We supply forest planting crews, and we want a first series of radio-controlled tracked carriers working with them next planting season. Today the crews carry boxed seedlings by hand from the roadside over brash, roots and wet ground. The operator will walk beside the machine, drive it by radio, and load and unload it by hand.

The carrier has an open cargo box. Either end of the box must open without tools, so that trays slide in instead of being lifted over the side. The machine works in rain, mud and long grass, from frost to 35 °C, and is hosed down afterwards. Crews maintain it with ordinary hand tools, far from a workshop.

If the operator presses a stop, or the radio link drops, drive power must go off and the machine must hold itself on the slope. This must not depend on software. A machine with a dead battery must still be movable by towing.

It travels on a light trailer and passes forest gates 1,000 mm wide. Our depots have 48 V chargers.

| Need | Target or limit |
|---|---|
| Number a year | 50 |
| Payload | 300 kg |
| Drive power, total | 3,000 W |
| Supply | 48 V nominal |
| Length | 1,800 mm at most |
| Width | 1,000 mm at most |
| Height of the box rim | 1,350 mm at most |
| Cargo room | 0.5 m³ at least |
| Empty mass | 400 kg at most |
| Mean ground pressure, laden | 30 kPa at most |
| Clearance under the body, laden | 120 mm at least |
| Slope, laden | 18° |
| Speed on the level, laden | 2.5 km/h at least |
| Driving time, laden, on the level | 4 h at least |

**Design reasoning**

**What 300 kg on an 18° slope asks for**

I plan for 340 kg empty, so 640 kg or 6.3 kN laden. At 18° the slope takes 6.3 × sin 18° = 1.9 kN. Rolling drag, taken as a tenth of the weight, adds 0.6 kN. That makes 1.27 kN for each track. A skid turn, with friction of 0.8, about 800 mm of track on the ground and 720 mm between the tracks, adds 6.3 × 0.8 × 800 / (4 × 720) = 1.4 kN a side, so the drives need a peak well above their steady pull.

**Track width against tub width**

The tracks are 180 mm wide, with 806 mm between the outer road wheels. Counting only the 160 mm that the cleats cover, the mean pressure is 6.3 kN / (2 × 0.806 × 0.16 m²) = 24 kPa. Tracks of 250 mm would press less, but beside a 500 mm tub with 20 mm gaps they make the machine 1,040 mm wide, too much for the gate. To pass with 10 mm a side, the tub would have to shrink to 440 mm, too narrow for the battery, which lies 440 mm across.

The battery, motors and gearboxes sit low in the tub. The electrics lie above the motors, and the box stands on top with its floor at 637 mm.

**Turning the motors lengthwise**

Each track has its own 1.5 kW motor. A motor, brake and gearbox in line across the tub would need 190 + 43 + 140 = 373 mm, and each side has 242 mm. So the motors lie lengthwise and drive 40:1 right-angle gearboxes with hollow shafts.

A motor gives 4.8 N m. Through 40:1 at 90% that is about 170 N m at the sprocket. Nine teeth of 72 mm pitch give a 103 mm radius, so the rated pull is 1.65 kN a side against 1.27 kN needed. The 300 N m peak gives 2.9 kN, against 1.27 + 1.4 = 2.7 kN for turning on the slope. With a guessed friction that is too close, so friction must be measured before the gear ratio is fixed. At 75 rpm the speed is 9 × 0.072 × 75 = 48.6 m/min, or 2.9 km/h.

A spring-applied 8 N m brake on each motor holds 320 N m at the sprocket. The pair hold 6.2 kN against the slope's 1.9 kN.

The gearbox should not carry track pull. The sprocket therefore has its own 42CrMo4 shaft on two 6207 bearings, in a housing bolted through a 6 mm plate. With 3.1 kN at the sprocket, 52 mm outside the outer bearing and with 59 mm between the two, that bearing sees about 5.9 kN, well inside its static rating of about 15 kN.

**Letting each wheel rise on its own**

Rigid wheels would lift the whole machine over every root. A rocking pair halves the lift but passes on the rest unsprung. I give each of the eight road wheels its own arm and a hollow rubber spring, about 38 N/mm at the wheel. Each wheel can rise 33 mm. The payload uses 2,943 N / (8 × 38 N/mm) = 10 mm of that, which leaves 23 mm for roots.

**A tensioner that yields to stones**

A plain screw would set the tension but give no way out when a stone enters the track. Here grease pushes a 25 mm ram, which moves the idler through a caged spring. That spring is preloaded to 88 mm × 69 N/mm = 6.1 kN. Full braking puts an estimated 5.9 kN on the idler, before gearbox friction adds to it. That only a jam compresses the spring is therefore not shown, and its preload has to be worked out again. A lighter spring ahead of it takes up the slack that rising wheels free. The grease valve is reached through a slot in the side guard.

**Carrying the box over a thin cover**

The cover is 1.5 mm aluminium and should not carry cargo. Two folded steel bearers under it lead the load from the box's cross rails to the tub's fenders. There the roof is only squeezed between rail and bearer. The box's other rails touch it too, so its sides take a small share.

The box is 40 mm slotted aluminium profile with 9 mm plywood panels. Both end boards slide upward out of their posts. A tie bar on two hand knobs keeps the rear posts from spreading.

**Making fifty a year**

Fifty machines do not justify press tools. The tub, track frames and cover are laser-cut sheet and sawn tube, folded where needed and welded. This asks for straight folds and flat plates. The track frames' pin, bearing and dowel holes are finished after welding.

The wheels are the exception: 20 a machine, 1,000 a year. They are sand cast in A356 with 3° of draft, then turned on tread, faces and bore. The four top rollers are turned from solid. Shafts, pins and hubs are turned steel. Tracks, motors, brakes, gearboxes, bearings, battery and controllers are bought.

**Stopping without software**

A two-channel safety relay is opened by the stop button, the receiver's stop contacts or an overheated braking resistor. It drops the main contactor and lets the brakes close. Only the reset button closes it again. For towing, two handles at the rear free the brakes by cable.

The 51.2 V, 80 Ah battery feeds the drives through a 150 A fuse; both drives at their peak take about 140 A. Two fans move 170 m³/h through the body. Losses of 950 W would warm that air by 950 / (1.2 × 1,005 × 0.047) = 17 K. No cable crosses a moving joint. Leads to the rear console have service loops, so it can be drawn out.

**Building it and reaching it again**

The tub is welded and coated first. The track frames come next, complete with wheels, on two dowels and eight M12 bolts each. One dowel stands in a round hole and the other in a slot, so welding tolerance cannot bind them. Then come drives, battery, electrics, tracks, guards, cover and box.

A lid in the box floor and a hatch below it open the electrics. The guards come off with ten screws each for greasing the arm pins. Changing the battery or a motor controller means removing box and cover. Charging is done in place, but a controller can fail far from a workshop. This stays open: the controllers must come within reach of the hatch, or the buyer must say whether such repairs can wait for the depot.

**Check against the brief**

- Fifty a year: met; no process here needs press tools. For next season, suppliers' delivery times are still to be asked.
- Payload 300 kg: to be tested. The bearers and the cover's sides must be proven with a laden box on the first machine.
- Drive power 3,000 W: met, 2 × 1,500 W.
- Supply 48 V: met, with a 51.2 V battery of that class. Its 16 lithium iron phosphate cells charge to about 58 V, so the depots' chargers have to be checked.
- Length: met, 1,620 mm, or 1,635 mm with the idlers fully out.
- Width: met, 907 mm over the screw heads.
- Light trailer: open; we need its bed size, load limit and ramp angle from the buyer.
- Rim height: met, 1,185 mm.
- Cargo room: met, 1.45 × 0.85 × 0.47 m = 0.58 m³ up to the lower end board.
- Empty mass: met by estimate, 300 to 340 kg; to be weighed.
- Ground pressure: met, 24 kPa mean.
- Clearance: met on the level with the load spread evenly, 138 mm under the drain valve. With all 300 kg in the rear half of the box, the springs let the machine pitch about 2.3° and the tail clears only about 114 mm: missed. An 18° climb leans it about as much. For the first series the rubber springs must be stiffer; by how much has to be worked out for that climb with the load off centre, and they will pass on more of each root.
- Slope 18°: straight pull and holding are met by sum; turning is too close to call until friction is measured. Tipping is estimated at 27° backward and 30° forward at rest with the load centred, still to be tested; sideways it has yet to be calculated. With all of it in the rear half, the centre of mass moves back 300 / 640 × 362 = 170 mm. The machine would then tip at about 19° even before its springs lean, which is too little, so the load must be spread. A plate on each side of the box says so and forbids stacking above the lower end board; how far off centre the load may lie has to be worked out with the springs leaning. At the brief's 300 kg to 0.5 m³, the rear half then holds about 0.29 / 0.5 × 300 = 174 kg, which moves the centre of mass 174 / 514 × 362 = 123 mm. From 12° the machine halves its speed, and from 20° it allows only the way back. Its tilt sensor leans with the body, which an 18° climb now brings to about 18 + 2.3 = 20.3°: missed, until the stiffer springs keep it below 20°.
- Speed: met, 2.9 km/h.
- Driving time: to be tested. Drag of 0.63 kN at 0.81 m/s, at 75% efficiency and with 90 W for the electrics, takes 770 W, so 4.1 kWh lasts about 5 h. Heavier ground could bring it under 4 h.
- Tool-free ends: provided. Trays slide in the 670 mm that the post braces and lashing eyes leave, over four screw heads 7 mm high.
- Stop: works without software, but a welded contactor would leave drive power on. A second one must go in series; the model has only one. Radio loss and holding are tested on every machine.
- Towing: to be tested, since the tracks then turn the gearboxes and motors.
- Rain, mud, long grass, hosing and frost: to be tested. The cooling air leaves through open slots in the rear plate, where a jet could enter the tub. A steel baffle welded in behind them turns the water down to the drain. Under its edge the air has about 150 cm², against 110 cm² in the slots, but the fans' air flow has to be checked with it in place.
- Heat and frost: at 35 °C the air inside reaches 35 + 17 = 52 °C. Whether battery and controllers stand that must be checked with their makers. The battery must not be charged below freezing; its protection board is specified to refuse the charger then, which the frost test must show.

Weak spots remain. The rubber springs' rate must be confirmed with their supplier. Track sag must be kept small, or the belt's edge can brush the guard in a laden spot turn. A stump can dent the 2 mm belly where no rib backs it. The model still has the softer rubber springs.

design.py (build123d, millimetres) builds the pieces and their assembly, and ends with product, the parts list, where each made piece names the folder of its shop programs. Its other words: bodies: what moves as one, the first standing still; joins: how the copies of a body hold; joints: a tree, each at 0 in the pose drawn; stops: copies that meet at the end of a range; couples: gears, screws, belts and cables; rolls: how it runs on the floor; springs: their two ends; cables: drawn only; order: each copy with the way it comes from, and how far; show: about six seconds of the product at work; along: threaded on before the wire is fixed; carries: the load of its use; yearly: how many are made in a year; spec: the ratings, loads, sizes and flows of such a product; drives: what moves each axis; tools: tool points with their payload. Part 1 of 4:

FILE: design.py
"""Radio-controlled tracked seedling carrier. The nose points to -x; the left side is -y."""

from collections import defaultdict, namedtuple
from functools import cache
from math import acos, atan2, cos, dist, hypot, pi, radians, sin, tan

from build123d import *


# ---------------------------------------------------------------- running gear
TRACK_Y, TRACK_W = 360, 180  # gauge 720 and belt width
TRACK_PITCH, TRACK_LINKS = 72, 44
CARCASS, TREAD, TRACK_EDGE, CORD = 18, 7, 3, 12  # CORD: from the belt's inner face to its steel cords
CLEAT_W, CLEAT_FLANK, CLEAT_Y, CLEAT_SWEEP = 24, 20, (16, 56, 80), 30  # CLEAT_Y: where a cleat starts to sweep back, starts to fall, and ends
WINDOW = (38, 26)  # for the sprocket's teeth
LUG_H, LUG_Y = 30, (14, 30)
WHEEL_D, WHEEL_IN, WHEEL_OUT = 175, 33, 77  # faces of a twin wheel, from the middle of the track
WHEEL_RIM, WHEEL_WEB, WHEEL_BOSS_D, WHEEL_DRAFT = 10, (49, 55), 54, 3
WHEEL_HOLES, WHEEL_HOLE_D, WHEEL_HOLE_R = 6, 22, 48
AXLE_Z = CARCASS + TREAD + WHEEL_D / 2
TOP_RUN = 352  # inner face of the upper run
IDLER = (-700, TOP_RUN - WHEEL_D / 2)
ROLLER_D, ROLLER_RIM = 110, 8
ROLLER = (172, TOP_RUN - ROLLER_D / 2)
TEETH, ROOT_R, TIP_R, SPROCKET_T, SPROCKET_HOLE = 9, 91, 111, 15, (24, 68)
SPROCKET = (512, TOP_RUN - ROOT_R)
BOGIE_X, BOGIE_HALF = (-267, 255), 142  # the middle of each pair of road wheels, and from there to an axle
PIVOT_X, PIVOT_Z = 28, 155  # each wheel has an arm of its own, hinged this far from the middle of its pair
# Every wheel rises 33 against its rubber spring, until a horn lands on the beam under twice its laden share; it drops 6, until its heel meets a pin.
# At the wheel the rate is 38 N/mm: 300 kg in the box take 10 of the travel, and the carrier then tips at 27 degrees backward and 30 forward
SWING = (-3, 16)
BOGIE_T, EYE_R, RING_R, BOSS_D, BOSS_L = 12, 40, 26.5, 36, 52
BUSH_D, BUSH_L, BUSH_FLANGE, PIN_D = 26, 22, (34, 3.5), 20
RUBBER_D, RUBBER_BORE, RUBBER_FREE, RUBBER_RATE = 50, 17, 63, 150  # hollow spring ISO 10069-1; the horn lands at 33% of squeeze
RUBBER_X, RUBBER_H, RUBBER_SEAT_T, RUBBER_GUIDE = 57, 58, 8, (16, 16)  # drawn as the empty carrier squeezes it
HORN_X, DROOP_PIN, DROOP_PIN_Z = (108, 122), (10, 80), -28
SLIP, SEAT, WELD_GAP = 0.04, 0.01, 0.5  # off a shaft that slides in; on one under a bearing; round a part that is welded in
END_FLOAT = 0.15  # between a bearing and its circlip, so that the wheel nuts never preload the balls

# A live axle in two ball bearings, with a lip seal outside each
WheelSet = namedtuple("WheelSet", "bearing bore outer width shoulder waist hub_d plate sleeve_d boss_end thread pitch end")
SETS = {"Wheel": WheelSet("6204", 20, 47, 14, 12, 25, 56, BOGIE_T, 28, 60, 16, 2, 85), "Roller": WheelSet("6002", 15, 32, 9, 17, 19, 42, 6, 20, 50, 12, 1.75, 70)}
Circlip = namedtuple("Circlip", "groove thickness back lug eye grams")
CIRCLIPS = {47: Circlip(49.5, 1.75, 4.4, 6.4, 2.5, 6.6), 32: Circlip(33.7, 1.2, 3.2, 5.4, 2.5, 2.3)}  # DIN 472
HUB_END, HUB_STEP, SLEEVE, SEAL_AT, SEAL_W = 34, 1, (26, 36), 26.5, 7

# ---------------------------------------------------------------- track frame, behind the guard
BEAM, BEAM_WALL, BEAM_R, BEAM_Z, BEAM_X = 60, 4, 8, 240, (-590, 394)  # beam and slider: precision tube EN 10305-5, with the inner weld bead scarfed off
SLIDER, SLIDER_R, SLIDER_X, CAP_T, PLUG_T, PLUG_HOLE = 50.8, 6, (-642, -444), 6, 8, 24
HANGER_T, HANGER_W, HANGER_TOP, HANGER_LOBE, HANGER_PLUG = 10, 76, 111, 22, 36  # a laden skid turn bends one to 55 MPa; it yields under 5.4 kN from the side
KEEPER_T, KEEPER_H, KEEPER_SLOT, KEEPER_HOLES, PIN_FLAT, PIN_Z = 6, 44, 6.5, [(0, -11), (0, 11)], 6, (-42, 54)
OUTRIGGER_Z, FLANGE, FLANGE_T, FLANGE_BOLTS = 236, 110, 12, 78
DOWEL, DOWEL_OUT, DOWEL_HOLE = (12, 20), 7, (16, 12.3)  # the rear dowel stands in a hole, the front one in a slot of this length
TENSION = (-45, 15)  # idler drawn back to fit the track, and pushed out
STOP_X, NIPPLE_X, VALVE_HOLE, WIPER_T, WEEP_X, WEEP_D = -490, -555, 9, 3, -630, 6
# Silicon-chrome wire, ends ground; 69 N/mm and 6.1 kN of preload, 40 to solid: the drive's peak puts 5.5 kN on the idler, and the brake 5.9
SPRING_WIRE, SPRING_D, SPRING_COILS, SPRING_FREE, SPRING_FITTED, SEAT_T = 10, 50, 23, 378, 290, 6
# Silicon-chrome wire too; 30 N/mm and 1 kN, for 13 of sag: it pushes the idler after the track that the wheels free, 6 under the payload and 15 over a stump
FOLLOW_WIRE, FOLLOW_D, FOLLOW_COILS, FOLLOW_FREE, FOLLOW_FITTED, FOLLOW_GAP = 5.5, 48, 4, 78, 44, 2
RAM_D, RAM_L, RAM_OUT, COLLAR, SPIGOT, RAM_RING, ROD_L = 25, 105, 55, (48, 10), (28, 12), (20, 3), 370  # 20 bar of grease tensions the track, 180 holds the spring solid
CYLINDER_D, CYLINDER_L, CHAMBER, CROSS_PIN, CROSS_PIN_AT = 40, 160, (22, 125), (12, 60), 145
SPRING_PIN_WALL, SPRING_PIN_SLIT = {10: 2, 12: 2.5}, 1  # droop pin and cross pin: ISO 8752, drawn as their holes close them

# ---------------------------------------------------------------- side guard
GUARD_Y, GUARD_T, GUARD_TOP = 446, 2, 322
GUARD_NOSE = [(-528, 183), (-564, 218), (-570, 280), (-478, GUARD_TOP)]
GUARD_TAIL = [(470, GUARD_TOP), (510, 182), (466, 176)]
GUARD_WAVE = [(376, 192), (316, 168), (256, 140), (190, 150), (146, 178), (100, 192), (48, 174), (-2, 142), (-56, 163), (-94, 182), (-138, 191), (-192, 174), (-256, 141), (-330, 160), (-376, 188), (-430, 199), (-480, 189)]
LOBE_R, NOTCH_W, NOTCH_DEEP = 60, 118, 41
SLOT_ROWS, SLOT_PITCH, SLOT_Z, SLOT = [(-394, 14), (257, 5)], 37, 260, (38, 9)
ARC_SLOTS, ARC_R, ARC_SPAN, ARC_W = (-510, 240), 26, 110, 6
GUARD_FIXINGS = [(-481, 289, 1), (-15, 308, 1), (408, 308, 1), (-228, 177, -1), (200, 177, -1)]  # x, z, bracket points up or down
GUARD_SCREWS, BRACKET_T, BRACKET_W, BRACKET_RISE, BRACKET_SWEEP = 26, 6, 44, 60, 36

# ---------------------------------------------------------------- final drive, measured outward from the middle of the tub
TUB_Y, TUB_T, DOUBLER_T = 250, 2, 6
PLATE_Y = TUB_Y - TUB_T - DOUBLER_T
PILOT_D, DRIVE_PCD = 110, 130  # gearbox face B14: pilot 110, M10 on 130
SHAFT_D, SHAFT, SHAFT_SHOULDER_D = 35, (120, 364), 42
DRIVE_BEARING, DRIVE_SEATS, DRIVE_SEAL = (35, 72, 17), (240, 299), (50, 72, 8)  # 6207-2RS
HOUSING, HOUSING_D, HOUSING_FLANGE = (238, 327), 96, (156, 12)
HUB_FLANGE_D, HUB_FLANGE_AT, HUB_PILOT_D, HUB_PCD, HUB_BOLTS, HUB_OUT = 100, 337, 56, 78, 6, 366
GRASS_RING, GRASS_LIP = (106, 320), (94, 2.5)  # diameter and inner end; bore and depth of the rebate for its lip
KEY_W, KEY_H, KEY_DEEP, KEYS = 10, 8, 5, {"Gearbox key": (170, 70), "Hub key": (340, 40)}  # DIN 6885 A: middle, length
END_WASHER = (46, 6)
SHAFT_CLIP = (33, 1.5, 3.9)  # DIN 471: groove, thickness, back
GEARBOX_W, GEARBOX_SLEEVE, OIL_ROOM, INPUT_RISE, INPUT_FACE, RATIO = 140, 128, 72, 30, -120, 40  # the hollow shaft floats on its key, 2.5 clear of the circlip
MOTOR, MOTOR_L, MOTOR_PILOT, MOTOR_BOLTS, MOTOR_SHAFT = 110, 190, 95, 92, 19
BRAKE_D, BRAKE_L, BRAKE_PCD = 105, 43, 90
MOTOR_SOCKETS, BRAKE_GLAND = {"power": (-18, 20), "hall": (18, 14)}, (28, -20, 60)
LEVER, LEVER_BALL, SHEATH_STOP = (100, -34), 9, (-6, -2)  # hand release: reach and place of the lever, and the arm that takes the cable's sheath

# ---------------------------------------------------------------- tub
FLOOR_Z, FENDER_Z, LIP_TOP = 150, 440, 478
TUB_LINE = [(-686, 340), (-520, FLOOR_Z), (660, FLOOR_Z), (736, 395)]
END_PLATE_TOP, FLAP_Z = 468, 402
CROSS, CROSS_WALL, CROSS_R = (40, 60), 2, 4
CROSS_AT = [(BOGIE_X[0], OUTRIGGER_Z), (BOGIE_X[1], 202), (635, 300)]  # the first two back the outriggers
DRAIN_X, DRAIN_D = 600, 20
BEARER_X, BEARER_Y, BEARER_T, BEARER_FEET = 365, 385, 2, (285, 360)
CABLE_HOLES, CABLE_HOLE_D, CABLE_HOLE_Z = (-270, -90, 90, 270), 76, 514
RIB_X, LIMBER_D = 95, 10  # two tubes of the cross members' section lie flat under the battery; each bears 11 kN from a stump
TOW_X, TOW_R, TOW_HOLE, TOW_T = 735, 25, 22, 8
OUTLETS, OUTLET, OUTLET_PITCH, OUTLET_Z = 45, (42, 6), 10, 420  # slots in the rear plate, where the cooling air leaves
BAFFLE = (50, 345, 270)  # behind the slots: its reach, its lower edge, and half its width on the fenders
BATTERY, BATTERY_X, PAD, PAD_Y = (290, 440, 235), -58, (270, 40, 8), 170
TRAY_H, TRAY_LIP, CLAMP_Y, CLAMP_BAR, CLAMP_SPAN, CLAMP_L = 73, 36, 90, (30, 20, 2, 3), 334, 362
SPACER_D, SPACER_WALL = 14, 2.5
SQUEEZE, FOAM_SQUEEZE = 0.15, 0.3  # the part of its thickness by which flat rubber is pressed, and the foam under the battery

# ---------------------------------------------------------------- cover: sizes of its inner faces
COVER_T, COVER_Y, DECK_Z, SKIRT_Z = 1.5, 447, 585, 450
ROOF = DECK_Z - COVER_T
NOSE_TOP, NOSE_TIP, CHIN_X = -675, (-758, 523), -692
KINK, CREASE_X, TAPER = (-551, 506), (-137, 400), 10  # TAPER: the nose narrows by this angle
CHEEK_LAP, ROOT_GAP = 1.6, 0.15  # each cheek covers the edge of the chin, which is cut back for the weld
TAIL_X, TAIL_CREASE_Z, TAIL_INSET = (743.5, 722.5), 498, 80
SKIRT_SCREWS, SKIRT_SCREW_Z, SKIRT_NOTCH = (-672, -219, 289), 462, 8
SKIRT_GAP, TAPE_W, TAPE_T, TAPE_Z = 1.6, 8, (2.5, 6), (450, 457)  # play over each lip of the tub; foam tape seals the sides and (thicker, at these heights) the ends
VENT, VENT_AT, VENT_HOLE, VENT_PITCH, VENT_ROWS = (180, 90), (70, 532), 6, 7.6, (20, 9)
VENT_T, FILTER_T, VENT_OPENING = 2, 10, (154, 66)
# A fan behind each vent; together they blow 170 m3/h past battery, controllers and motors, which the drives' 950 W at rated load warm by 17 K
FAN, FAN_HOLES, FAN_BORE, FAN_BOX_DEEP = (80, 38), 71.5, 72, 20
HATCH, HATCH_X, CONSOLE, CONSOLE_Z = (280, 510), 185, (720, 108), 522  # two screwed lids: one in the deck, one in the rear wall
LID_T, LID_RIM, LID_R, GASKET_T = 1.5, 20, 12, 2.5  # the screws come tight on washers of 1.6 that lie in the foam: 36% of squeeze
CONTROLS = {"Stop button": (-320, 13, 22), "Reset button": (-250, 0, 22), "Release handle left": (-175, 0, 22), "Isolator": (-90, 0, 52), "Battery gauge": (40, 0, 52), "Charging socket": (150, 0, 22),
            "Release handle right": (225, 0, 22), "Antenna": (300, 0, 22)}  # place on the console, barrel
CLINCH = {4: (5.4, 7.9, 2), 6: (8.7, 11, 4)}  # shank, body, height
WELD_NUT_HOLE, WELD_NUT_H = 10.5, 6.5
WASHERS = {6: (6.4, 12, 1.6), 12: (13, 24, 2.5), 16: (17, 30, 3)}

# ---------------------------------------------------------------- electrics
HEAT_PLATE, HEAT_X, HEAT_T, HEAT_SCREWS = (210, 800), 230, 5, (186, 540)
HEAT_TOP = FENDER_Z + TUB_T + HEAT_T
FOOT_T = 5.5
Unit = namedtuple("Unit", "places base body holes posts")  # posts: x, y, height, diameter of each terminal or plug
UNITS = {
    "Motor controller": Unit([(230, -345), (230, 345)], (190, 104), (160, 104, 44), [(x, y) for x in (-87, 87) for y in (-40, 40)], {"minus": (-60, 0, 56, 12), "plus": (-30, 0, 56, 12), "can": (0, 0, 56, 12), "hall": (28, 0, 56, 14), "motor": (58, 0, 56, 20)}),
    "Main fuse": Unit([(160, -170)], (36, 112), (36, 82, 20), [(0, -49), (0, 49)], {"in": (0, -25, 30, 12), "out": (0, 25, 30, 12)}),
    "Contactor": Unit([(245, -170)], (90, 30), (58, 58, 52), [(-38, 0), (38, 0)], {"in": (0, 14, 62, 12), "out": (0, -14, 62, 12), "coil": (19, 6, 58, 8), "mirror": (19, -6, 58, 8)}),
    "Control fuse": Unit([(290, -118)], (60, 20), (36, 20, 18), [(-24, 0), (24, 0)], {"in": (-10, 0, 24, 5), "out": (10, 0, 24, 5)}),
    "Precharge resistor": Unit([(305, -170)], (20, 76), (16, 50, 16), [(0, -32), (0, 32)], {"in": (0, 18, 22, 4), "out": (0, -18, 22, 4)}),
    "Minus bar": Unit([(170, 170)], (30, 134), (26, 104, 18), [(0, -60), (0, 60)], {"converter": (0, -36, 28, 12), "battery": (0, -12, 28, 12), "left": (0, 12, 28, 12), "right": (0, 36, 28, 12)}),
    "Converter": Unit([(175, -10)], (74, 102), (74, 74, 32), [(0, -44), (0, 44)], {"plus": (10, -25, 38, 8), "minus": (10, 25, 38, 8), "out": (25, 0, 38, 10)}),
    "Receiver": Unit([(275, 175)], (60, 116), (60, 88, 28), [(0, -51), (0, 51)], {"bus": (-15, -30, 36, 10), "stop": (15, -30, 36, 8), "aerial": (15, 30, 36, 8)}),
    "Safety relay": Unit([(192, -86)], (116, 40), (92, 40, 30), [(-52, 0), (52, 0)], {"radio": (-30, 10, 38, 8), "heat": (-12, 10, 38, 8), "board": (6, 10, 38, 10), "stop": (36, 10, 38, 8), "in": (-30, -10, 38, 6), "out": (-12, -10, 38, 6), "mirror": (6, -10, 38, 8), "reset": (36, -10, 38, 8)}),
    "Brake chopper": Unit([(214, 165)], (44, 110), (44, 86, 26), [(0, -49), (0, 49)], {"minus": (0, -31, 32, 8), "left": (0, -12, 32, 8), "right": (0, 8, 32, 8), "plus": (0, 30, 32, 8)}),
    "Tilt sensor": Unit([(185, 72)], (70, 44), (46, 44, 20), [(-29, 0), (29, 0)], {"bus": (10, 0, 28, 10)}),
}
BOARD, BOARD_T, BOARD_AT, BOARD_HOLES, STANDOFF = (80, 140), 1.6, (277, 10), (70, 130), 14
BOARD_SOCKETS = {"supply": (-31, -44), "left can": (-31, -22), "right can": (-31, 0), "receiver": (-31, 22), "gauge": (-31, 44), "contactor": (31, -44), "left brake": (31, -22), "stop": (31, 0), "right brake": (31, 22), "tilt": (31, 44),
                 "left fan": (-12, 60), "right fan": (12, 60)}
BATTERY_POSTS = {"plus": (115, -195), "minus": (115, 134), "charge": (115, 50)}
DUMP, DUMP_AT, DUMP_SCREWS, DUMP_FOOT = (215, 60, 30), (-150, 345), 200, 3  # a braking resistor on each fender
COMB_Y, COMB_T, COMB_SCREWS, LOOM_Z = 255, 10, 156, 552  # a comb holds the five leads of each controller
LEADS = {"minus": 8, "plus": 8, "can": 4, "hall": 6, "motor": 12}

# ---------------------------------------------------------------- cargo box: profile 40 x 40, slot 8
PROFILE, PROFILE_R, SLOT_W, SLOT_LIP, SLOT_DEEP, CORE_D = 40, 4, 8.2, 4.3, 12.2, 6.8
BOX_L, BOX_W, POST_L = 1500, 900, 560
POST_X, RAIL_Y, RAIL_Z, RAIL_TOP = (BOX_L - PROFILE) / 2, (BOX_W - PROFILE) / 2, DECK_Z + PROFILE / 2, DECK_Z + PROFILE
POSTS = (-POST_X, 0, POST_X)
CROSS_RAIL_X = (-POST_X, -BEARER_X, 0, BEARER_X, POST_X)
BOX_BOLTS = (-350, -290, 290, 350)
GUSSET, GUSSET_W, GUSSET_T, GUSSET_HOLE = 35, 28, 5, 21
BRACE, BRACE_W, BRACE_HOLES = 80, 38, (GUSSET_HOLE, 60)  # a large gusset inside each middle post holds 300 N m outward
PANEL_T, TONGUE_T, TONGUE_L, PANEL_GAP, PANEL_H, TAILBOARD_H = 9, 7.8, 10, 29, 510, 456
FLOOR_T, FLOOR_BUSH = 12, (18, 28, 3)  # bush: shank, flange, its thickness
TRAP, TRAP_X, TRAP_R, FINGER_HOLE = (BEARER_X, 530), BEARER_X / 2, 8, 25  # an opening in the floor, over the hatch
TRAP_LID = (TRAP[0] - 3, TRAP[1] - 3)
CLIP_Z, CLIP_REACH, CLIP_T, CLIP_W = 1138, 45, 2, 26
CORNER_CLIP_Z = 1175  # the rear clips are screwed in the side panels' own slots, so that the tailboard's stay open
KNOB_D, KNOB_L, KNOB_NECK, TIE_T = 50, 54, (22, 22), 4
LOAD_PLATE, LOAD_PLATE_Z = (200, 100, 1), 900  # outside, on the rear panel of each side


# ================================================================ helpers
def frame(origin, z=(0, 0, 1), x=None):
    return Location(Plane(origin, x_dir=x, z_dir=z))


def upright(x, y, z):
    """Stands a flat piece up along the machine: its sketch's y is the height."""
    return Pos(x, y, z) * Rot(90, 0, 0)


def crosswise(x, y, z):
    """Stands a flat piece up across the machine."""
    return frame((x, y, z), (1, 0, 0), (0, 1, 0))


def outline(points):
    """A flat face through (x, y) points; a third number rounds that corner."""
    face = Face(Wire.make_polygon([p[:2] for p in points]))
    for x, y, r in (p for p in points if len(p) == 3):
        face = face.fillet_2d(r, [face.vertices().sort_by_distance((x, y, 0))[0]])
    return face if face.normal_at().Z > 0 else -face


def half_section(profile):
    """The face that is revolved about z, from (radius, z) points."""
    return Plane.XZ * outline(profile)


def ring_profile(bore, outer, z0, z1, edge=0.5):
    a, b = bore / 2, outer / 2
    return [(a + edge, z0), (b - edge, z0), (b, z0 + edge), (b, z1 - edge), (b - edge, z1), (a + edge, z1), (a, z1 - edge), (a, z0 + edge)]


def blind_hole(d, core, thread, depth):
    """A tapped blind hole that runs down from z = 0, with the drill's point."""
    return Solid.revolve(half_section([(0, 0), (d / 2, 0), (d / 2, -thread), (core / 2, -thread), (core / 2, -depth), (0, -depth - 0.3 * core)]), 360, Axis.Z)


def folded(panels, side, t, r):
    """Bent sheet from the corners of its flat panels. The metal lies to `side` of the first; each other panel starts with the edge that it is bent on."""
    panels = [[Vector(p) for p in panel] for panel in panels]
    first = Face(Wire.make_polygon(panels[0])).normal_at()
    normals, bends = [first if first.dot(Vector(side)) > 0 else -first], []

    def inward(panel, a, along):
        way = sum(panel, Vector()) / len(panel) - a
        return (way - along * way.dot(along)).normalized()

    def on_line(panel, a, along):
        return [(p - a).dot(along) for p in panel if (p - a).cross(along).length < 1e-4]

    def set_back(panel, a, way):
        kept = []
        for p, q in zip(panel, panel[1:] + panel[:1]):
            u, v = (p - a).dot(way), (q - a).dot(way)
            kept += [p] * (u > 0) + ([p + (q - p) * (u / (u - v))] if u * v < 0 else [])
        return kept

    for k, child in enumerate(panels[1:], 1):
        a, along = child[0], (child[1] - child[0]).normalized()
        j = next(j for j in range(k) if len(on_line(panels[j], a, along)) == 2)
        out, into = -inward(panels[j], a, along), inward(child, a, along)
        angle, axis, up = out.get_angle(into), out.cross(into).normalized(), into.dot(normals[j]) > 0
        normals.append(normals[j].rotate(Axis((0, 0, 0), axis), angle))
        back = (r + t * up) * tan(radians(angle / 2))
        bends.append((j, k, a - out * back, a + into * back, out, into, along, axis, angle, r + t if up else -r))
    for j, k, start, end, out, into, *_ in bends:
        panels[j], panels[k] = set_back(panels[j], start, -out), set_back(panels[k], end, into)
    solids = [Solid.extrude(Face(Wire.make_polygon(panel)), n * t) for panel, n in zip(panels, normals)]
    for j, k, start, end, out, into, along, axis, angle, centre in bends:
        spans, n = (on_line(panels[j], start, along), on_line(panels[k], end, along)), normals[j]
        p, q = start + along * max(map(min, spans)), start + along * min(map(max, spans))
        solids.append(Solid.revolve(Face(Wire.make_polygon([p, q, q + n * t, p + n * t])), angle, Axis(start + n * centre, axis)))
    return solids[0].fuse(*solids[1:], tol=1e-5).clean()


def strip(line, y0, y1):
    """Panels for a sheet that follows an (x, z) line and is y0 to y1 wide."""
    return [[(a[0], y0, a[1]), (a[0], y1, a[1]), (b[0], y1, b[1]), (b[0], y0, b[1])] for a, b in zip(line, line[1:])]


def grid(w, h):
    return [(x, y) for x in (-w / 2, w / 2) for y in (-h / 2, h / 2)]


def circle_points(d, count, start=0):
    return [(d / 2 * cos(radians(start + 360 * k / count)), d / 2 * sin(radians(start + 360 * k / count))) for k in range(count)]


def between(a, b, z):
    """x on the line from a to b at height z."""
    return a[0] + (b[0] - a[0]) * (z - a[1]) / (b[1] - a[1])


def hollow_section(w, h, wall, r):
    return outline([(x, y, r) for x, y in ((-w / 2, -h / 2), (w / 2, -h / 2), (w / 2, h / 2), (-w / 2, h / 2))]) - outline([(x * (w / 2 - wall), y * (h / 2 - wall), r - wall) for x, y in ((-1, -1), (1, -1), (1, 1), (-1, 1))])


ON_TOP, BELOW = (Align.CENTER, Align.CENTER, Align.MIN), (Align.CENTER, Align.CENTER, Align.MAX)


# ================================================================ tub
def cheek_y(x):
    return COVER_Y - max(KINK[0] - x, 0) * tan(radians(TAPER))


LIP_KINK = KINK[0] + SKIRT_GAP * tan(radians(TAPER / 2))


def lip_y(x):
    return COVER_Y - SKIRT_GAP - max(LIP_KINK - x, 0) * tan(radians(TAPER))


def skirt_screw(x, s):
    """On the cover's inner face, z pointing outward."""
    lean = radians(TAPER if x < KINK[0] else 0)
    return frame((x, s * cheek_y(x), SKIRT_SCREW_Z), (-sin(lean), s * cos(lean), 0), (s * cos(lean), sin(lean), 0)) * Rot(0, 0, 180)


FRONT_X, REAR_X = TUB_LINE[0][0], TUB_LINE[-1][0]
LIPS = ((KINK[0] + 3, REAR_X), (FRONT_X + 0.5, KINK[0] - 3))
BEARER_WEB = BEARER_X + 20
BEARER_SCREW_X = BEARER_WEB + 21
FENDER_NUTS = [(e * BEARER_SCREW_X, y) for e in (-1, 1) for y in BEARER_FEET] + [(HEAT_X + e * HEAT_SCREWS[0] / 2, HEAT_SCREWS[1] / 2) for e in (-1, 1)] + [(DUMP_AT[0] + e * DUMP_SCREWS / 2, DUMP_AT[1]) for e in (-1, 1)]
OUTRIGGER_BOLTS = grid(FLANGE_BOLTS, FLANGE_BOLTS)
DRIVE_BOLTS = circle_points(DRIVE_PCD, 4, 45)
GEARBOX_SCREWS = circle_points(DRIVE_PCD, 2, 90)  # they hold the geared motor while the shaft goes in


@cache
def make_left_tub_side():
    """Side wall, folded out into the fender and up into the lips that carry the cover."""
    wall = [(x, -TUB_Y, z) for x, z in [(REAR_X, FENDER_Z), (FRONT_X, FENDER_Z), *TUB_LINE]]
    edge = lambda x, z: (x, -lip_y(x), z)
    fender = [wall[0], wall[1], edge(FRONT_X, FENDER_Z), edge(LIP_KINK, FENDER_Z), edge(REAR_X, FENDER_Z)]
    lips = [[edge(a, FENDER_Z), edge(b, FENDER_Z), edge(b, LIP_TOP), edge(a, LIP_TOP)] for a, b in LIPS]
    with BuildPart() as side:
        add(folded([wall, fender, *lips], (0, 1, 0), TUB_T, TUB_T))
        for (x, z), holes, d in [(SPROCKET, [(0, 0)], PILOT_D + 1), (SPROCKET, DRIVE_BOLTS + GEARBOX_SCREWS, 11), *(((x, OUTRIGGER_Z), OUTRIGGER_BOLTS, 13.5) for x in BOGIE_X), *(((x, OUTRIGGER_Z), [(0, 0)], DOWEL_HOLE[0]) for x in BOGIE_X)]:
            with Locations(upright(x, -TUB_Y, z)), Locations(*holes):
                Cylinder(d / 2, 4 * TUB_T, mode=Mode.SUBTRACT)
        with Locations(*[Pos(x, -y, FENDER_Z) for x, y in FENDER_NUTS], *[skirt_screw(x, -1) * Pos(0, 0, -SKIRT_GAP) for x in SKIRT_SCREWS]):
            Cylinder(CLINCH[6][0] / 2, 4 * TUB_T, mode=Mode.SUBTRACT)
    return side.part


@cache
def make_right_tub_side():
    return mirror(make_left_tub_side(), Plane.XZ)


@cache
def make_belly():
    with BuildPart() as belly:
        add(folded(strip(TUB_LINE, TUB_T - TUB_Y, TUB_Y - TUB_T), (0, 0, 1), TUB_T, TUB_T))
        with Locations((DRAIN_X, 0, FLOOR_Z)):
            Cylinder(DRAIN_D / 2, 4 * TUB_T, mode=Mode.SUBTRACT)
        stern = Vector(TUB_LINE[3][0] - TUB_LINE[2][0], 0, TUB_LINE[3][1] - TUB_LINE[2][1]).normalized()
        with Locations(frame((between(*TUB_LINE[2:], CROSS_AT[2][1]), 0, CROSS_AT[2][1]), stern.cross(Vector(0, 1, 0)), stern)):
            Box(2 * TOW_R / stern.Z + 2, TOW_T + 0.2, 4 * TUB_T, mode=Mode.SUBTRACT)
    return belly.part


@cache
def make_belly_rib():
    """Welded to the belly and both walls; the holes vent it and let water through to the drain."""
    with BuildPart() as rib:
        extrude(hollow_section(*CROSS[::-1], CROSS_WALL, CROSS_R), TUB_Y - TUB_T, both=True)
        with Locations(frame((0, LIMBER_D - CROSS[0] / 2, 0), (1, 0, 0))):
            Cylinder(LIMBER_D / 2, CROSS[1], mode=Mode.SUBTRACT)
    return rib.part


@cache
def make_tow_eye():
    """Reaches through the belly to the rear cross member."""
    with BuildPart() as eye:
        with BuildSketch():
            Rectangle(TOW_X - CROSS_AT[2][0] - CROSS[0] / 2, 2 * TOW_R, align=(Align.MAX, Align.CENTER))
            Circle(TOW_R)
            Circle(TOW_HOLE / 2, mode=Mode.SUBTRACT)
        extrude(amount=TOW_T / 2, both=True)
    return eye.part


def end_plate(half, ear_z, bottom, outlets=0):
    side = [(TUB_Y, bottom), (TUB_Y, ear_z, 6), (half, ear_z, 6), (half, END_PLATE_TOP, 4)]
    with BuildPart() as plate:
        extrude(outline(side + [(-p[0], *p[1:]) for p in side[::-1]]), TUB_T / 2, both=True)
        if outlets:
            with BuildSketch(), Locations((0, OUTLET_Z)), GridLocations(OUTLET_PITCH, 0, outlets, 1):
                SlotOverall(*OUTLET, rotation=90)
            extrude(amount=TUB_T, both=True, mode=Mode.SUBTRACT)
    return plate.part


@cache
def make_front_plate():
    """Closes the tub; its ears hang over the tracks as mud flaps."""
    return end_plate(round(cheek_y(FRONT_X)) - 2, FLAP_Z, TUB_LINE[0][1] - 4)


@cache
def make_rear_plate():
    return end_plate(COVER_Y - 2, FENDER_Z - 4, TUB_LINE[-1][1] - 4, OUTLETS)


@cache
def make_rear_baffle():
    """Turns a jet that enters the slots down to the drain; its top lies on both fenders."""
    reach, low, half = BAFFLE
    x, top, inner = REAR_X - reach, FENDER_Z + TUB_T, TUB_Y - TUB_T - 1
    roof = [(REAR_X, -half, top), (REAR_X, half, top), (x, half, top), (x, -half, top)]
    apron = [(x, -inner, top), (x, inner, top), (x, inner, low), (x, -inner, low)]
    with BuildPart() as baffle:
        add(folded([roof, apron], (0, 0, 1), TUB_T, TUB_T))
    return baffle.part


DOUBLER = (116, 116)


@cache
def make_doubler():
    with BuildPart() as plate:
        with BuildSketch():
            RectangleRounded(*DOUBLER, 16)
            SlotOverall(*DOWEL_HOLE, mode=Mode.SUBTRACT)
            with Locations(*OUTRIGGER_BOLTS):
                Circle(13.5 / 2, mode=Mode.SUBTRACT)
        extrude(amount=DOUBLER_T / 2, both=True)
    return plate.part


@cache
def make_drive_plate():
    """Ties the final drive to the rear outrigger and the cross members."""
    front, rear, top = BOGIE_X[1] - DOUBLER[0] / 2, CROSS_AT[2][0] + 32, SPROCKET[1] + 90
    foot, shoulder = FLOOR_Z + TUB_T, OUTRIGGER_Z + DOUBLER[1] / 2
    with BuildPart() as plate:
        with BuildSketch():
            add(outline([(front, foot), (rear - 70, foot), (rear, SPROCKET[1], 20), (rear, top, 20), (SPROCKET[0] - 60, top, 40), (front + DOUBLER[0], shoulder, 40), (front, shoulder, 16)]))
            with Locations((BOGIE_X[1], OUTRIGGER_Z)):
                Circle(DOWEL_HOLE[1] / 2, mode=Mode.SUBTRACT)
                with Locations(*OUTRIGGER_BOLTS):
                    Circle(13.5 / 2, mode=Mode.SUBTRACT)
            with Locations((375, OUTRIGGER_Z)):
                Circle(52, mode=Mode.SUBTRACT)
            with Locations(SPROCKET):
                Circle((PILOT_D + 1) / 2, mode=Mode.SUBTRACT)
                with Locations(*DRIVE_BOLTS, *GEARBOX_SCREWS):
                    Circle(11 / 2, mode=Mode.SUBTRACT)
        extrude(amount=DOUBLER_T / 2, both=True)
    return plate.part


VENT_DRILL = 5  # lets the air out of a tube that is welded shut


@cache
def make_cross_member():
    with BuildPart() as tube:
        extrude(hollow_section(*CROSS, CROSS_WALL, CROSS_R), PLATE_Y, both=True)
        with Locations(frame((0, 0, 0), (1, 0, 0))):
            Cylinder(VENT_DRILL / 2, CROSS[0], align=ON_TOP, mode=Mode.SUBTRACT)
    return tube.part


CLAMP_BOLTS = grid(CLAMP_SPAN, 2 * CLAMP_Y)
TRAY_Z = FLOOR_Z + TUB_T + CROSS[0]
BATTERY_Z = TRAY_Z + TUB_T + PAD[2] * (1 - FOAM_SQUEEZE)
SPACER_L = BATTERY_Z + BATTERY[2] + CLAMP_BAR[1] - CLAMP_BAR[2] - TRAY_Z - TRAY_H


@cache
def make_battery_tray():
    x, y = BATTERY[0] / 2 + TUB_T + 2, BATTERY[1] / 2 + TUB_T + 2
    wide = CLAMP_Y + 25
    base = [(-x, -y, 0), (x, -y, 0), (x, y, 0), (-x, y, 0)]
    walls = [panel for e in (-1, 1) for panel in strip([(e * x, 0), (e * x, TRAY_H - TUB_T), (e * (x + TRAY_LIP), TRAY_H - TUB_T)], -wide, wide)]
    ends = [[(-100, e * y, 0), (100, e * y, 0), (100, e * y, 24), (-100, e * y, 24)] for e in (-1, 1)]
    with BuildPart() as tray:
        add(folded([base, *walls, *ends], (0, 0, 1), TUB_T, TUB_T))
        with Locations((0, 0, TRAY_H)), Locations(*CLAMP_BOLTS):
            Cylinder(WELD_NUT_HOLE / 2, 4 * TUB_T, mode=Mode.SUBTRACT)
        with BuildSketch():
            RectangleRounded(BATTERY[0] - 60, 2 * PAD_Y - PAD[1] - 20, 20)
        extrude(amount=TUB_T, mode=Mode.SUBTRACT)
    return tray.part


@cache
def make_battery_pad():
    """Closed-cell EPDM; squeezed, the pair presses the battery to its bars with three times its weight."""
    with BuildPart() as pad:
        with BuildSketch():
            RectangleRounded(*PAD[:2], 5)
        extrude(amount=PAD[2])
    return pad.part


@cache
def make_clamp_bar():
    with BuildPart() as bar:
        extrude(Plane.YZ * hollow_section(*CLAMP_BAR), CLAMP_L / 2, both=True)
        with Locations((-CLAMP_SPAN / 2, 0), (CLAMP_SPAN / 2, 0)):
            Hole(9 / 2)
            Cylinder((SPACER_D + 0.5) / 2, CLAMP_BAR[1], align=BELOW, mode=Mode.SUBTRACT)
    return bar.part


@cache
def make_clamp_spacer():
    """The bolt comes tight on it, once the pads under the battery are squeezed."""
    with BuildPart() as spacer:
        Cylinder(SPACER_D / 2, SPACER_L, align=ON_TOP)
        Hole(SPACER_D / 2 - SPACER_WALL, 2 * SPACER_L)
    return spacer.part


@cache
def make_deck_bearer():
    """A Z section that takes the box's load from the deck to the fenders."""
    foot = FENDER_Z + TUB_T
    line = [(BEARER_SCREW_X + 14, foot), (BEARER_WEB, foot), (BEARER_WEB, ROOF - BEARER_T), (BEARER_X - 18, ROOF - BEARER_T)]
    with BuildPart() as bearer:
        add(folded(strip(line, -BEARER_Y, BEARER_Y), (0, 0, 1), BEARER_T, BEARER_T))
        with Locations(*[(BEARER_SCREW_X, e * y, foot) for y in BEARER_FEET for e in (-1, 1)]):
            Cylinder(7 / 2, 4 * BEARER_T, mode=Mode.SUBTRACT)
        with Locations(*[(BEARER_X, y, ROOF) for y in BOX_BOLTS]):
            Cylinder(WELD_NUT_HOLE / 2, 4 * BEARER_T, mode=Mode.SUBTRACT)
        with Locations(*[crosswise(BEARER_WEB, y, CABLE_HOLE_Z) for y in CABLE_HOLES]):
            Cylinder(CABLE_HOLE_D / 2, 4 * BEARER_T, mode=Mode.SUBTRACT)
    return bearer.part


# ================================================================ cover
def facet(x, z, s):
    """A point of the long front facet."""
    return (x, s * (COVER_Y - (between(KINK, (CREASE_X[0], ROOF), z) - x) * tan(radians(TAPER))), z)


def tail_x(z):
    return between((TAIL_X[0], SKIRT_Z), (TAIL_X[1], ROOF), z)


def cover_corners(s):
    y = s * COVER_Y
    return dict(
        chin=(CHIN_X, s * cheek_y(CHIN_X), SKIRT_Z), jaw=facet(between((CHIN_X, SKIRT_Z), NOSE_TIP, KINK[1]), KINK[1], s), tip=facet(*NOSE_TIP, s), brow=facet(NOSE_TOP, ROOF, s),
        knee=(KINK[0], y, SKIRT_Z), kink=(KINK[0], y, KINK[1]), front=(CREASE_X[0], y, ROOF), rear=(CREASE_X[1], y, ROOF),
        heel=(TAIL_X[0], y, SKIRT_Z), hip=(tail_x(TAIL_CREASE_Z), y, TAIL_CREASE_Z), tail=(TAIL_X[1], s * (COVER_Y - TAIL_INSET), ROOF))


TAIL_NORMAL = Vector(ROOF - SKIRT_Z, 0, TAIL_X[0] - TAIL_X[1]).normalized()
VENT_SCREWS = grid(VENT[0] - 14, VENT[1] - 14)
Lid = namedtuple("Lid", "size seat screws")  # seat: on the cover's outer face, z pointing outward


def rim_points(size, along_x, along_y):
    """Screws evenly spaced round a lid."""
    spread = lambda length, count: [(length - LID_RIM) * (k / (count - 1) - 0.5) for k in range(count)]
    xs, ys = spread(size[0], along_x), spread(size[1], along_y)
    return [(x, y) for x in xs for y in ys if x in (xs[0], xs[-1]) or y in (ys[0], ys[-1])]


LIDS = {"Hatch": Lid(HATCH, Pos(HATCH_X, 0, DECK_Z), rim_points(HATCH, 3, 5)),
        "Console": Lid(CONSOLE, frame(Vector(tail_x(CONSOLE_Z), 0, CONSOLE_Z) + TAIL_NORMAL * COVER_T, TAIL_NORMAL, (0, 1, 0)), rim_points(CONSOLE, 7, 2))}
LID_GAP = WASHERS[6][2]


def lid_opening(name):
    return [v - 2 * LID_RIM for v in LIDS[name].size]


def control_place(name):
    """On the outer face of the console, z pointing outward."""
    return LIDS["Console"].seat * Pos(*CONTROLS[name][:2], LID_GAP + LID_T)


@cache
def make_deck():
    """Roof, nose and rear wall in one sheet."""
    left, right = ({n: (x, y - s * ROOT_GAP * (n in ("jaw", "chin")), z) for n, (x, y, z) in cover_corners(s).items()} for s in (-1, 1))
    across = lambda *names: [left[names[0]]] + [right[n] for n in names] + [left[n] for n in names[:0:-1]]
    with BuildPart() as deck:
        add(folded([across("brow", "front", "rear", "tail"), across("brow", "tip"), across("tip", "jaw", "chin"), across("tail", "hip", "heel")], (0, 0, 1), COVER_T, COVER_T))
        for name, lid in LIDS.items():
            with BuildSketch(Plane(lid.seat)):
                RectangleRounded(*lid_opening(name), LID_R)
                with Locations(*lid.screws):
                    Circle(CLINCH[6][0] / 2)
            extrude(amount=-COVER_T, mode=Mode.SUBTRACT)
        with Locations(*[(e * BEARER_X, y, ROOF) for e in (-1, 1) for y in BOX_BOLTS]):
            Cylinder(11 / 2, 4 * COVER_T, mode=Mode.SUBTRACT)
    return deck.part


def skirt_notch():
    """Open below, so that the cover needn't match the tub's nuts in height."""
    return Pos(0, -SKIRT_NOTCH) * SlotCenterToCenter(2 * SKIRT_NOTCH, SKIRT_NOTCH, rotation=90, mode=Mode.PRIVATE)


@cache
def make_left_skin():
    """The cover's side, with a facet folded in at each end."""
    c = cover_corners(-1)
    panels = [[c[n] for n in names.split()] for names in ("knee heel hip rear front kink", "front kink jaw tip brow", "rear hip tail")]
    notch = skirt_notch()
    with BuildPart() as skin:
        add(folded(panels, (0, -1, 0), COVER_T, COVER_T))
        with BuildSketch(Plane.XZ.offset(COVER_Y)):
            with Locations(VENT_AT):
                RectangleRounded(*VENT_OPENING, 6)
                with Locations(*VENT_SCREWS):
                    Circle(CLINCH[4][0] / 2)
            with Locations(*[(x, SKIRT_SCREW_Z) for x in SKIRT_SCREWS[1:]]):
                add(notch)
        extrude(amount=COVER_T, mode=Mode.SUBTRACT)
    return skin.part


@cache
def make_right_skin():
    return mirror(make_left_skin(), Plane.XZ)


def cheek_place(s):
    lean = radians(TAPER)
    return frame(Vector(KINK[0], s * COVER_Y, 0) + Vector(-sin(lean), s * cos(lean), 0) * COVER_T / 2, (s * sin(lean), -cos(lean), 0), (cos(lean), s * sin(lean), 0))


@cache
def make_cheek():
    c, run = cover_corners(-1), lambda x: (x - KINK[0]) / cos(radians(TAPER))
    notch = skirt_notch()
    with BuildPart() as cheek:
        with BuildSketch():
            add(outline([(run(c[n][0] - lap), c[n][2]) for n, lap in (("knee", 0), ("kink", 0), ("jaw", CHEEK_LAP), ("chin", CHEEK_LAP))]))
            with Locations((run(SKIRT_SCREWS[0]), SKIRT_SCREW_Z)):
                add(notch, mode=Mode.SUBTRACT)
        extrude(amount=COVER_T / 2, both=True)
    return cheek.part


@cache
def make_vent_plate():
    with BuildPart() as plate:
        with BuildSketch():
            RectangleRounded(*VENT, 5)
            with Locations(*VENT_SCREWS):
                Circle(4.5 / 2, mode=Mode.SUBTRACT)
            count, rows = VENT_ROWS
            with Locations(*[((k - (count - 1 - row % 2) / 2) * VENT_PITCH, (row - (rows - 1) / 2) * VENT_PITCH * sin(radians(60))) for row in range(rows) for k in range(count - row % 2)]):
                Circle(VENT_HOLE / 2, mode=Mode.SUBTRACT)
        extrude(amount=VENT_T)
    return plate.part


@cache
def make_vent_filter():
    """Open-cell foam, glued by its rim behind the vent plate, against spray and dust."""
    with BuildPart() as mat:
        with BuildSketch():
            RectangleRounded(VENT_OPENING[0] - 1, VENT_OPENING[1] - 1, 6)
        extrude(amount=FILTER_T)
    return mat.part


FAN_SCREWS = grid(FAN_HOLES, FAN_HOLES)


@cache
def make_fan_box():
    """A pan that is welded over the vent from inside; the fan sits on its back."""
    x, y = VENT[0] / 2, VENT[1] / 2
    base, relief = [(-x, -y, 0), (x, -y, 0), (x, y, 0), (-x, y, 0)], 3 * COVER_T
    walls = [[(e * x, v, z) for v, z in ((relief - y, 0), (y - relief, 0), (y - relief, FAN_BOX_DEEP), (relief - y, FAN_BOX_DEEP))] for e in (-1, 1)]
    walls += [[(u, e * y, z) for u, z in ((relief - x, 0), (x - relief, 0), (x - relief, FAN_BOX_DEEP), (relief - x, FAN_BOX_DEEP))] for e in (-1, 1)]
    with BuildPart() as box:
        add(folded([base, *walls], (0, 0, 1), COVER_T, COVER_T))
        with BuildSketch():
            Circle(FAN_BORE / 2)
            with Locations(*FAN_SCREWS):
                Circle(CLINCH[4][0] / 2)
        extrude(amount=COVER_T, mode=Mode.SUBTRACT)
    return box.part


@cache
def make_lid(name):
    with BuildPart() as lid:
        with BuildSketch():
            RectangleRounded(*LIDS[name].size, LID_R)
            with Locations(*LIDS[name].screws):
                Circle(7 / 2, mode=Mode.SUBTRACT)
            if name == "Console":  # IEC 60947-5-1 panel hole 22.3, and 52.3 for instruments
                for x, y, barrel in CONTROLS.values():
                    with Locations((x, y)):
                        Circle((barrel + 0.3) / 2, mode=Mode.SUBTRACT)
        extrude(amount=LID_T)
    return lid.part


@cache
def make_gasket(name):
    """Closed-cell EPDM, at its free thickness; it keeps the spacing washers in its holes."""
    with BuildPart() as gasket:
        with BuildSketch():
            RectangleRounded(*LIDS[name].size, LID_R)
            RectangleRounded(*lid_opening(name), LID_R, mode=Mode.SUBTRACT)
            with Locations(*LIDS[name].screws):
                Circle(WASHERS[6][1] / 2, mode=Mode.SUBTRACT)
        extrude(amount=GASKET_T)
    return gasket.part


# ================================================================ track frame
STOP_SLOT = (STOP_X + TENSION[0], STOP_X + TENSION[1], 10)  # where the stop screw stands at its ends, width
FOLLOW_X = SLIDER_X[1] + PLUG_T
SPRING_X = FOLLOW_X + FOLLOW_FITTED + SEAT_T
RAM_X = SPRING_X + SPRING_FITTED
CYLINDER_X = RAM_X + COLLAR[1] + RAM_OUT
CROSS_PIN_X = CYLINDER_X + CROSS_PIN_AT
VALVE_X = SLOT_ROWS[0][0] + (SLOT_ROWS[0][1] - 1) * SLOT_PITCH  # the grease gun's needle reaches it through a slot of the guard
BEAM_HOLES = [(STOP_X, WELD_NUT_HOLE), (CROSS_PIN_X, CROSS_PIN[0] + 0.2)]
OUTRIGGER_L = TRACK_Y - BEAM / 2 - HANGER_T - TUB_Y - FLANGE_T


@cache
def make_track_beam():
    """Alike above and below, so that it serves either side; the hole that the stop screw leaves free drains it. Waxed inside."""
    with BuildPart() as beam:
        extrude(Plane.YZ.offset(BEAM_X[0]) * hollow_section(BEAM, BEAM, BEAM_WALL, BEAM_R), BEAM_X[1] - BEAM_X[0])
        for x, d in BEAM_HOLES:
            with Locations((x, 0)):
                Hole(d / 2)
        with BuildSketch(Plane.XZ):
            for x, d in ((VALVE_X, VALVE_HOLE), (NIPPLE_X, 6)):
                with Locations((x, 0)):
                    Circle(d / 2)
        extrude(amount=BEAM, mode=Mode.SUBTRACT)
    return beam.part


@cache
def make_beam_cap():
    with BuildPart() as cap:
        with BuildSketch():
            RectangleRounded(BEAM - BEAM_WALL, BEAM - BEAM_WALL, BEAM_R - BEAM_WALL / 2)
        extrude(amount=TUB_T)
    return cap.part


@cache
def make_slide_wiper():
    """Greased felt on the beam's mouth; it hugs the slider."""
    with BuildPart() as wiper:
        with BuildSketch():
            RectangleRounded(BEAM, BEAM, BEAM_R)
            RectangleRounded(SLIDER, SLIDER, SLIDER_R, mode=Mode.SUBTRACT)
        extrude(amount=WIPER_T)
    return wiper.part


@cache
def make_hanger():
    """A pair of these carries both arms of a bogie, and the pin that stops their drop. The large hole is welded round, to the beam."""
    w, lobe, foot = HANGER_W / 2, PIVOT_X + HANGER_LOBE, DROOP_PIN_Z - 14
    half = [(10, foot, 10), (lobe, -15, 18), (lobe, 14, 20), (w, 45, 40), (w, HANGER_TOP, 5)]
    with BuildPart() as hanger:
        with BuildSketch():
            add(outline(half + [(-x, y, r) for x, y, r in half[::-1]]))
            for holes, d in (([(-PIVOT_X, 0), (PIVOT_X, 0)], PIN_D), ([(0, DROOP_PIN_Z)], DROOP_PIN[0]), (KEEPER_HOLES, 6), ([(0, OUTRIGGER_Z - PIVOT_Z)], HANGER_PLUG)):
                with Locations(*holes):
                    Circle(d / 2, mode=Mode.SUBTRACT)
        extrude(amount=HANGER_T / 2, both=True)
    return hanger.part


@cache
def make_outrigger():
    with BuildPart() as stub:
        extrude(hollow_section(SLIDER, SLIDER, BEAM_WALL, SLIDER_R), OUTRIGGER_L)
    return stub.part


@cache
def make_outrigger_flange():
    with BuildPart() as flange:
        with BuildSketch():
            RectangleRounded(FLANGE, FLANGE, 16)
            Circle(DOWEL[0] / 2, mode=Mode.SUBTRACT)
            with PolarLocations(FLANGE / 2 + 10, 4):
                Circle(26, mode=Mode.SUBTRACT)
            with Locations(*OUTRIGGER_BOLTS):
                Circle(12 / 2, mode=Mode.SUBTRACT)
        extrude(amount=FLANGE_T)
    return flange.part


@cache
def make_roller_saddle():
    k, foot = SETS["Roller"], BEAM_Z + BEAM / 2 - ROLLER[1]
    with BuildPart() as saddle:
        with BuildSketch():
            add(outline([(-48, foot), (48, foot), (48, foot + 8, 4), (30, 0, 3), (-30, 0, 3), (-48, foot + 8, 4)]))
            Circle(k.hub_d / 2 + WELD_GAP / 2, mode=Mode.SUBTRACT)
        extrude(amount=k.plate / 2, both=True)
    return saddle.part


BRACKET_REACH = GUARD_Y - TRACK_Y - BEAM / 2


@cache
def make_left_guard_bracket():
    """Origin between its screws, on the face that takes the guard; the root is swept forward, clear of the sprocket."""
    w, z = BRACKET_W / 2, -BRACKET_RISE
    tab = [(-w, 0, z), (w, 0, z), (w, 0, 11), (-w, 0, 11)]
    web = [(-w, 0, z), (w, 0, z), (w, 22, z), (w - BRACKET_SWEEP, BRACKET_REACH, z), (-w - BRACKET_SWEEP, BRACKET_REACH, z), (-w - BRACKET_SWEEP, BRACKET_REACH - 8, z), (-w, 14, z)]
    with BuildPart() as bracket:
        add(folded([tab, web], (0, 1, 0), BRACKET_T, BRACKET_T))
        fillet(bracket.edges().filter_by(Axis.Y).group_by(Axis.Z)[-1], 5)
        with Locations(upright(-GUARD_SCREWS / 2, 0, 0), upright(GUARD_SCREWS / 2, 0, 0)):
            Cylinder(6 / 2, 4 * BRACKET_T, mode=Mode.SUBTRACT)
    return bracket.part


@cache
def make_right_guard_bracket():
    return mirror(make_left_guard_bracket(), Plane.XZ)


def wave_arcs(points):
    """Three-point arcs that meet at every other point of a wavy edge."""
    return [points[k:k + 3] for k in range(0, len(points) - 2, 2)]

@cache
def make_guard():
    wave = [GUARD_TAIL[-1], *GUARD_WAVE, GUARD_NOSE[0]]
    with BuildPart() as guard:
        with BuildSketch() as blank:
            with BuildLine():
                Polyline(*GUARD_NOSE, *GUARD_TAIL)
                for points in wave_arcs(wave):
                    ThreePointArc(*points)
            make_face()
            fillet([blank.vertices().sort_by_distance((*p, 0))[0] for p in GUARD_NOSE + GUARD_TAIL[:2]], 12)
            fillet([blank.vertices().sort_by_distance((*p, 0))[0] for p in GUARD_WAVE[1::2]], LOBE_R)
            notch_r = (NOTCH_DEEP**2 + NOTCH_W**2 / 4) / (2 * NOTCH_DEEP)
            with Locations((ROLLER[0], GUARD_TOP - NOTCH_DEEP + notch_r)):
                Circle(notch_r, mode=Mode.SUBTRACT)
            with Locations(*[(x + k * SLOT_PITCH, SLOT_Z) for x, count in SLOT_ROWS for k in range(count)]):
                SlotOverall(*SLOT, rotation=90, mode=Mode.SUBTRACT)
            for middle in (90, 270):
                SlotArc(Edge.make_circle(ARC_R, Plane((*ARC_SLOTS, 0)), middle - ARC_SPAN / 2, middle + ARC_SPAN / 2), ARC_W, mode=Mode.SUBTRACT)
            with Locations(*[(x + e * GUARD_SCREWS / 2, z) for x, z, _ in GUARD_FIXINGS for e in (-1, 1)]):
                Circle(7 / 2, mode=Mode.SUBTRACT)
        extrude(amount=GUARD_T / 2, both=True)
    return guard.part


# ================================================================ bogies
def under_beam(x, swing):
    """The height over the pivot of the arm's point that meets the beam at that swing."""
    return (BEAM_Z - BEAM / 2 - PIVOT_Z - x * sin(radians(swing))) / cos(radians(swing))


REACH, DROP = BOGIE_HALF - PIVOT_X, AXLE_Z - PIVOT_Z
RUBBER_Z = under_beam(RUBBER_X, 0) - RUBBER_H
HEEL_X = DROOP_PIN[0] / 2 - PIVOT_X * cos(radians(SWING[0])) + DROOP_PIN_Z * sin(radians(SWING[0]))
KEEPER_Z = BEAM / 2 + HANGER_T
GREASE_HOLE, GREASE_CROSS = (6, 5, 9, PIN_Z[1] + 3), 4
BOSS_PROFILE = [(BUSH_D / 2 + 1, -BOSS_L / 2), (BOSS_D / 2 - 1, -BOSS_L / 2), (BOSS_D / 2, 1 - BOSS_L / 2), (BOSS_D / 2, BOGIE_T / 2), (BOSS_D / 2 + HUB_STEP, BOGIE_T / 2), (BOSS_D / 2 + HUB_STEP, BOSS_L / 2 - 1), (BOSS_D / 2, BOSS_L / 2), (BUSH_D / 2 + 1, BOSS_L / 2), (BUSH_D / 2, BOSS_L / 2 - 1), (BUSH_D / 2, 1 - BOSS_L / 2)]
BUSH_OUT = BUSH_D / 2 + 0.03  # 0.06 tight in the boss
BUSH_PROFILE = [(PIN_D / 2 + 0.5, -BUSH_L), (BUSH_OUT - 0.5, -BUSH_L), (BUSH_OUT, 1 - BUSH_L), (BUSH_OUT, 0), (BUSH_FLANGE[0] / 2, 0), (BUSH_FLANGE[0] / 2, BUSH_FLANGE[1]), (PIN_D / 2 + 0.5, BUSH_FLANGE[1]), (PIN_D / 2, BUSH_FLANGE[1] - 0.5), (PIN_D / 2, 0.5 - BUSH_L)]
PIN_R = (PIN_D - 0.1) / 2  # the bushes close by 0.05 as they are pressed in
PIN_PROFILE = [(0, PIN_Z[0]), (PIN_R - 1, PIN_Z[0]), (PIN_R, PIN_Z[0] + 1.5), (PIN_R, PIN_Z[1] - 1), (PIN_R - 1, PIN_Z[1]), (0, PIN_Z[1])]


@cache
def make_bogie_arm():
    """+x points from the pivot to the wheel."""
    seat, heel = RUBBER_Z - RUBBER_SEAT_T, DROOP_PIN_Z - 6
    horn = [(x, under_beam(x, SWING[1]), 3) for x in HORN_X[::-1]]
    with BuildPart() as arm:
        with BuildSketch():
            add(outline([(HEEL_X, 0), (HEEL_X, heel, 4), (REACH - 12, DROP - EYE_R + 2), (REACH + 16, DROP + 30), *horn, (RUBBER_X + RUBBER_D / 2 + 14, seat, 8), (RING_R, seat, 4), (RING_R - 2, 8)]))
            Circle(RING_R)
            with Locations((REACH, DROP)):
                Circle(EYE_R)
                Circle((SETS["Wheel"].hub_d + WELD_GAP) / 2, mode=Mode.SUBTRACT)
            Circle((BOSS_D + WELD_GAP) / 2, mode=Mode.SUBTRACT)
        extrude(amount=BOGIE_T / 2, both=True)
    return arm.part


def rubber_seat_profile():
    r, guide, top = RUBBER_D / 2, RUBBER_GUIDE[0] / 2, RUBBER_GUIDE[1]
    return [(0, -RUBBER_SEAT_T), (r - 0.5, -RUBBER_SEAT_T), (r, 0.5 - RUBBER_SEAT_T), (r, -0.5), (r - 0.5, 0), (guide, 0), (guide, top - 3), (guide - 2, top), (0, top)]


@cache
def make_rubber_seat():
    """Welded across the arm; its spigot guides the rubber spring."""
    with BuildPart() as seat:
        revolve(half_section(rubber_seat_profile()), Axis.Z)
    return seat.part


@cache
def make_bogie_boss():
    with BuildPart() as boss:
        revolve(half_section(BOSS_PROFILE), Axis.Z)
    return boss.part


@cache
def make_bogie_bush():
    with BuildPart() as bush:
        revolve(half_section(BUSH_PROFILE), Axis.Z)
    return bush.part


@cache
def make_bogie_pin():
    """Drilled to lead grease from its nipple to the room between the bushes; the keeper lies in the slot."""
    with BuildPart() as pin:
        revolve(half_section(PIN_PROFILE), Axis.Z)
        with Locations((PIN_FLAT, 0, KEEPER_Z)):
            Box(PIN_D, PIN_D, KEEPER_SLOT, align=(Align.MIN, Align.CENTER, Align.MIN), mode=Mode.SUBTRACT)
        with Locations((0, 0, PIN_Z[1])):
            add(blind_hole(*GREASE_HOLE), mode=Mode.SUBTRACT)
        with Locations(frame((0, 0, 0), (1, 0, 0))):
            Cylinder(GREASE_CROSS / 2, PIN_D, align=ON_TOP, mode=Mode.SUBTRACT)
    return pin.part


@cache
def make_keeper():
    """Slides up between the two pins of a bogie, into their slots."""
    with BuildPart() as keeper:
        with BuildSketch():
            RectangleRounded(2 * (PIVOT_X - PIN_FLAT - 0.3), KEEPER_H, 4)
            with Locations(*KEEPER_HOLES):
                Circle(6.6 / 2, mode=Mode.SUBTRACT)
        extrude(amount=KEEPER_T / 2, both=True)
    return keeper.part


# ================================================================ wheels
def hub_profile(k):
    a, b, seat = k.hub_d / 2, k.hub_d / 2 + HUB_STEP, k.outer / 2  # H7: the outer rings stand still, and slide to their place
    bore = [(seat + 0.6, HUB_END), (seat, HUB_END - 1)]
    return [(a - 0.5, -HUB_END), (a, 0.5 - HUB_END), (a, k.plate / 2), (b, k.plate / 2), (b, HUB_END - 1), (b - 1, HUB_END), *bore, *[(r, -z) for r, z in bore[::-1]]]


def circlip_grooves(k):
    """From and to, along the hub: one groove behind each bearing."""
    return [sorted((e * (k.shoulder - END_FLOAT - CIRCLIPS[k.outer].thickness), e * (k.shoulder - END_FLOAT + 0.1))) for e in (-1, 1)]


def axle_profile(k):
    """From the waist to one end: bearing seat, wheel seat, thread relief, thread."""
    seat, slip, top, core, run = (k.bore + SEAT) / 2, (k.bore - SLIP) / 2, k.thread / 2, k.thread / 2 - 0.75 * k.pitch, k.boss_end - 2
    return [(k.waist / 2, k.shoulder), (seat, k.shoulder), (seat, SLEEVE[0]), (slip, SLEEVE[0] + 1), (slip, run - 1), (slip - 0.6, run), (core, run), (core, run + 4), (top, run + 4), (top, k.end - 1.5), (top - 1.5, k.end), (0, k.end)]


def sleeve_profile(k):
    return ring_profile(k.bore, k.sleeve_d, 0, SLEEVE[1] - SLEEVE[0], 0.4)
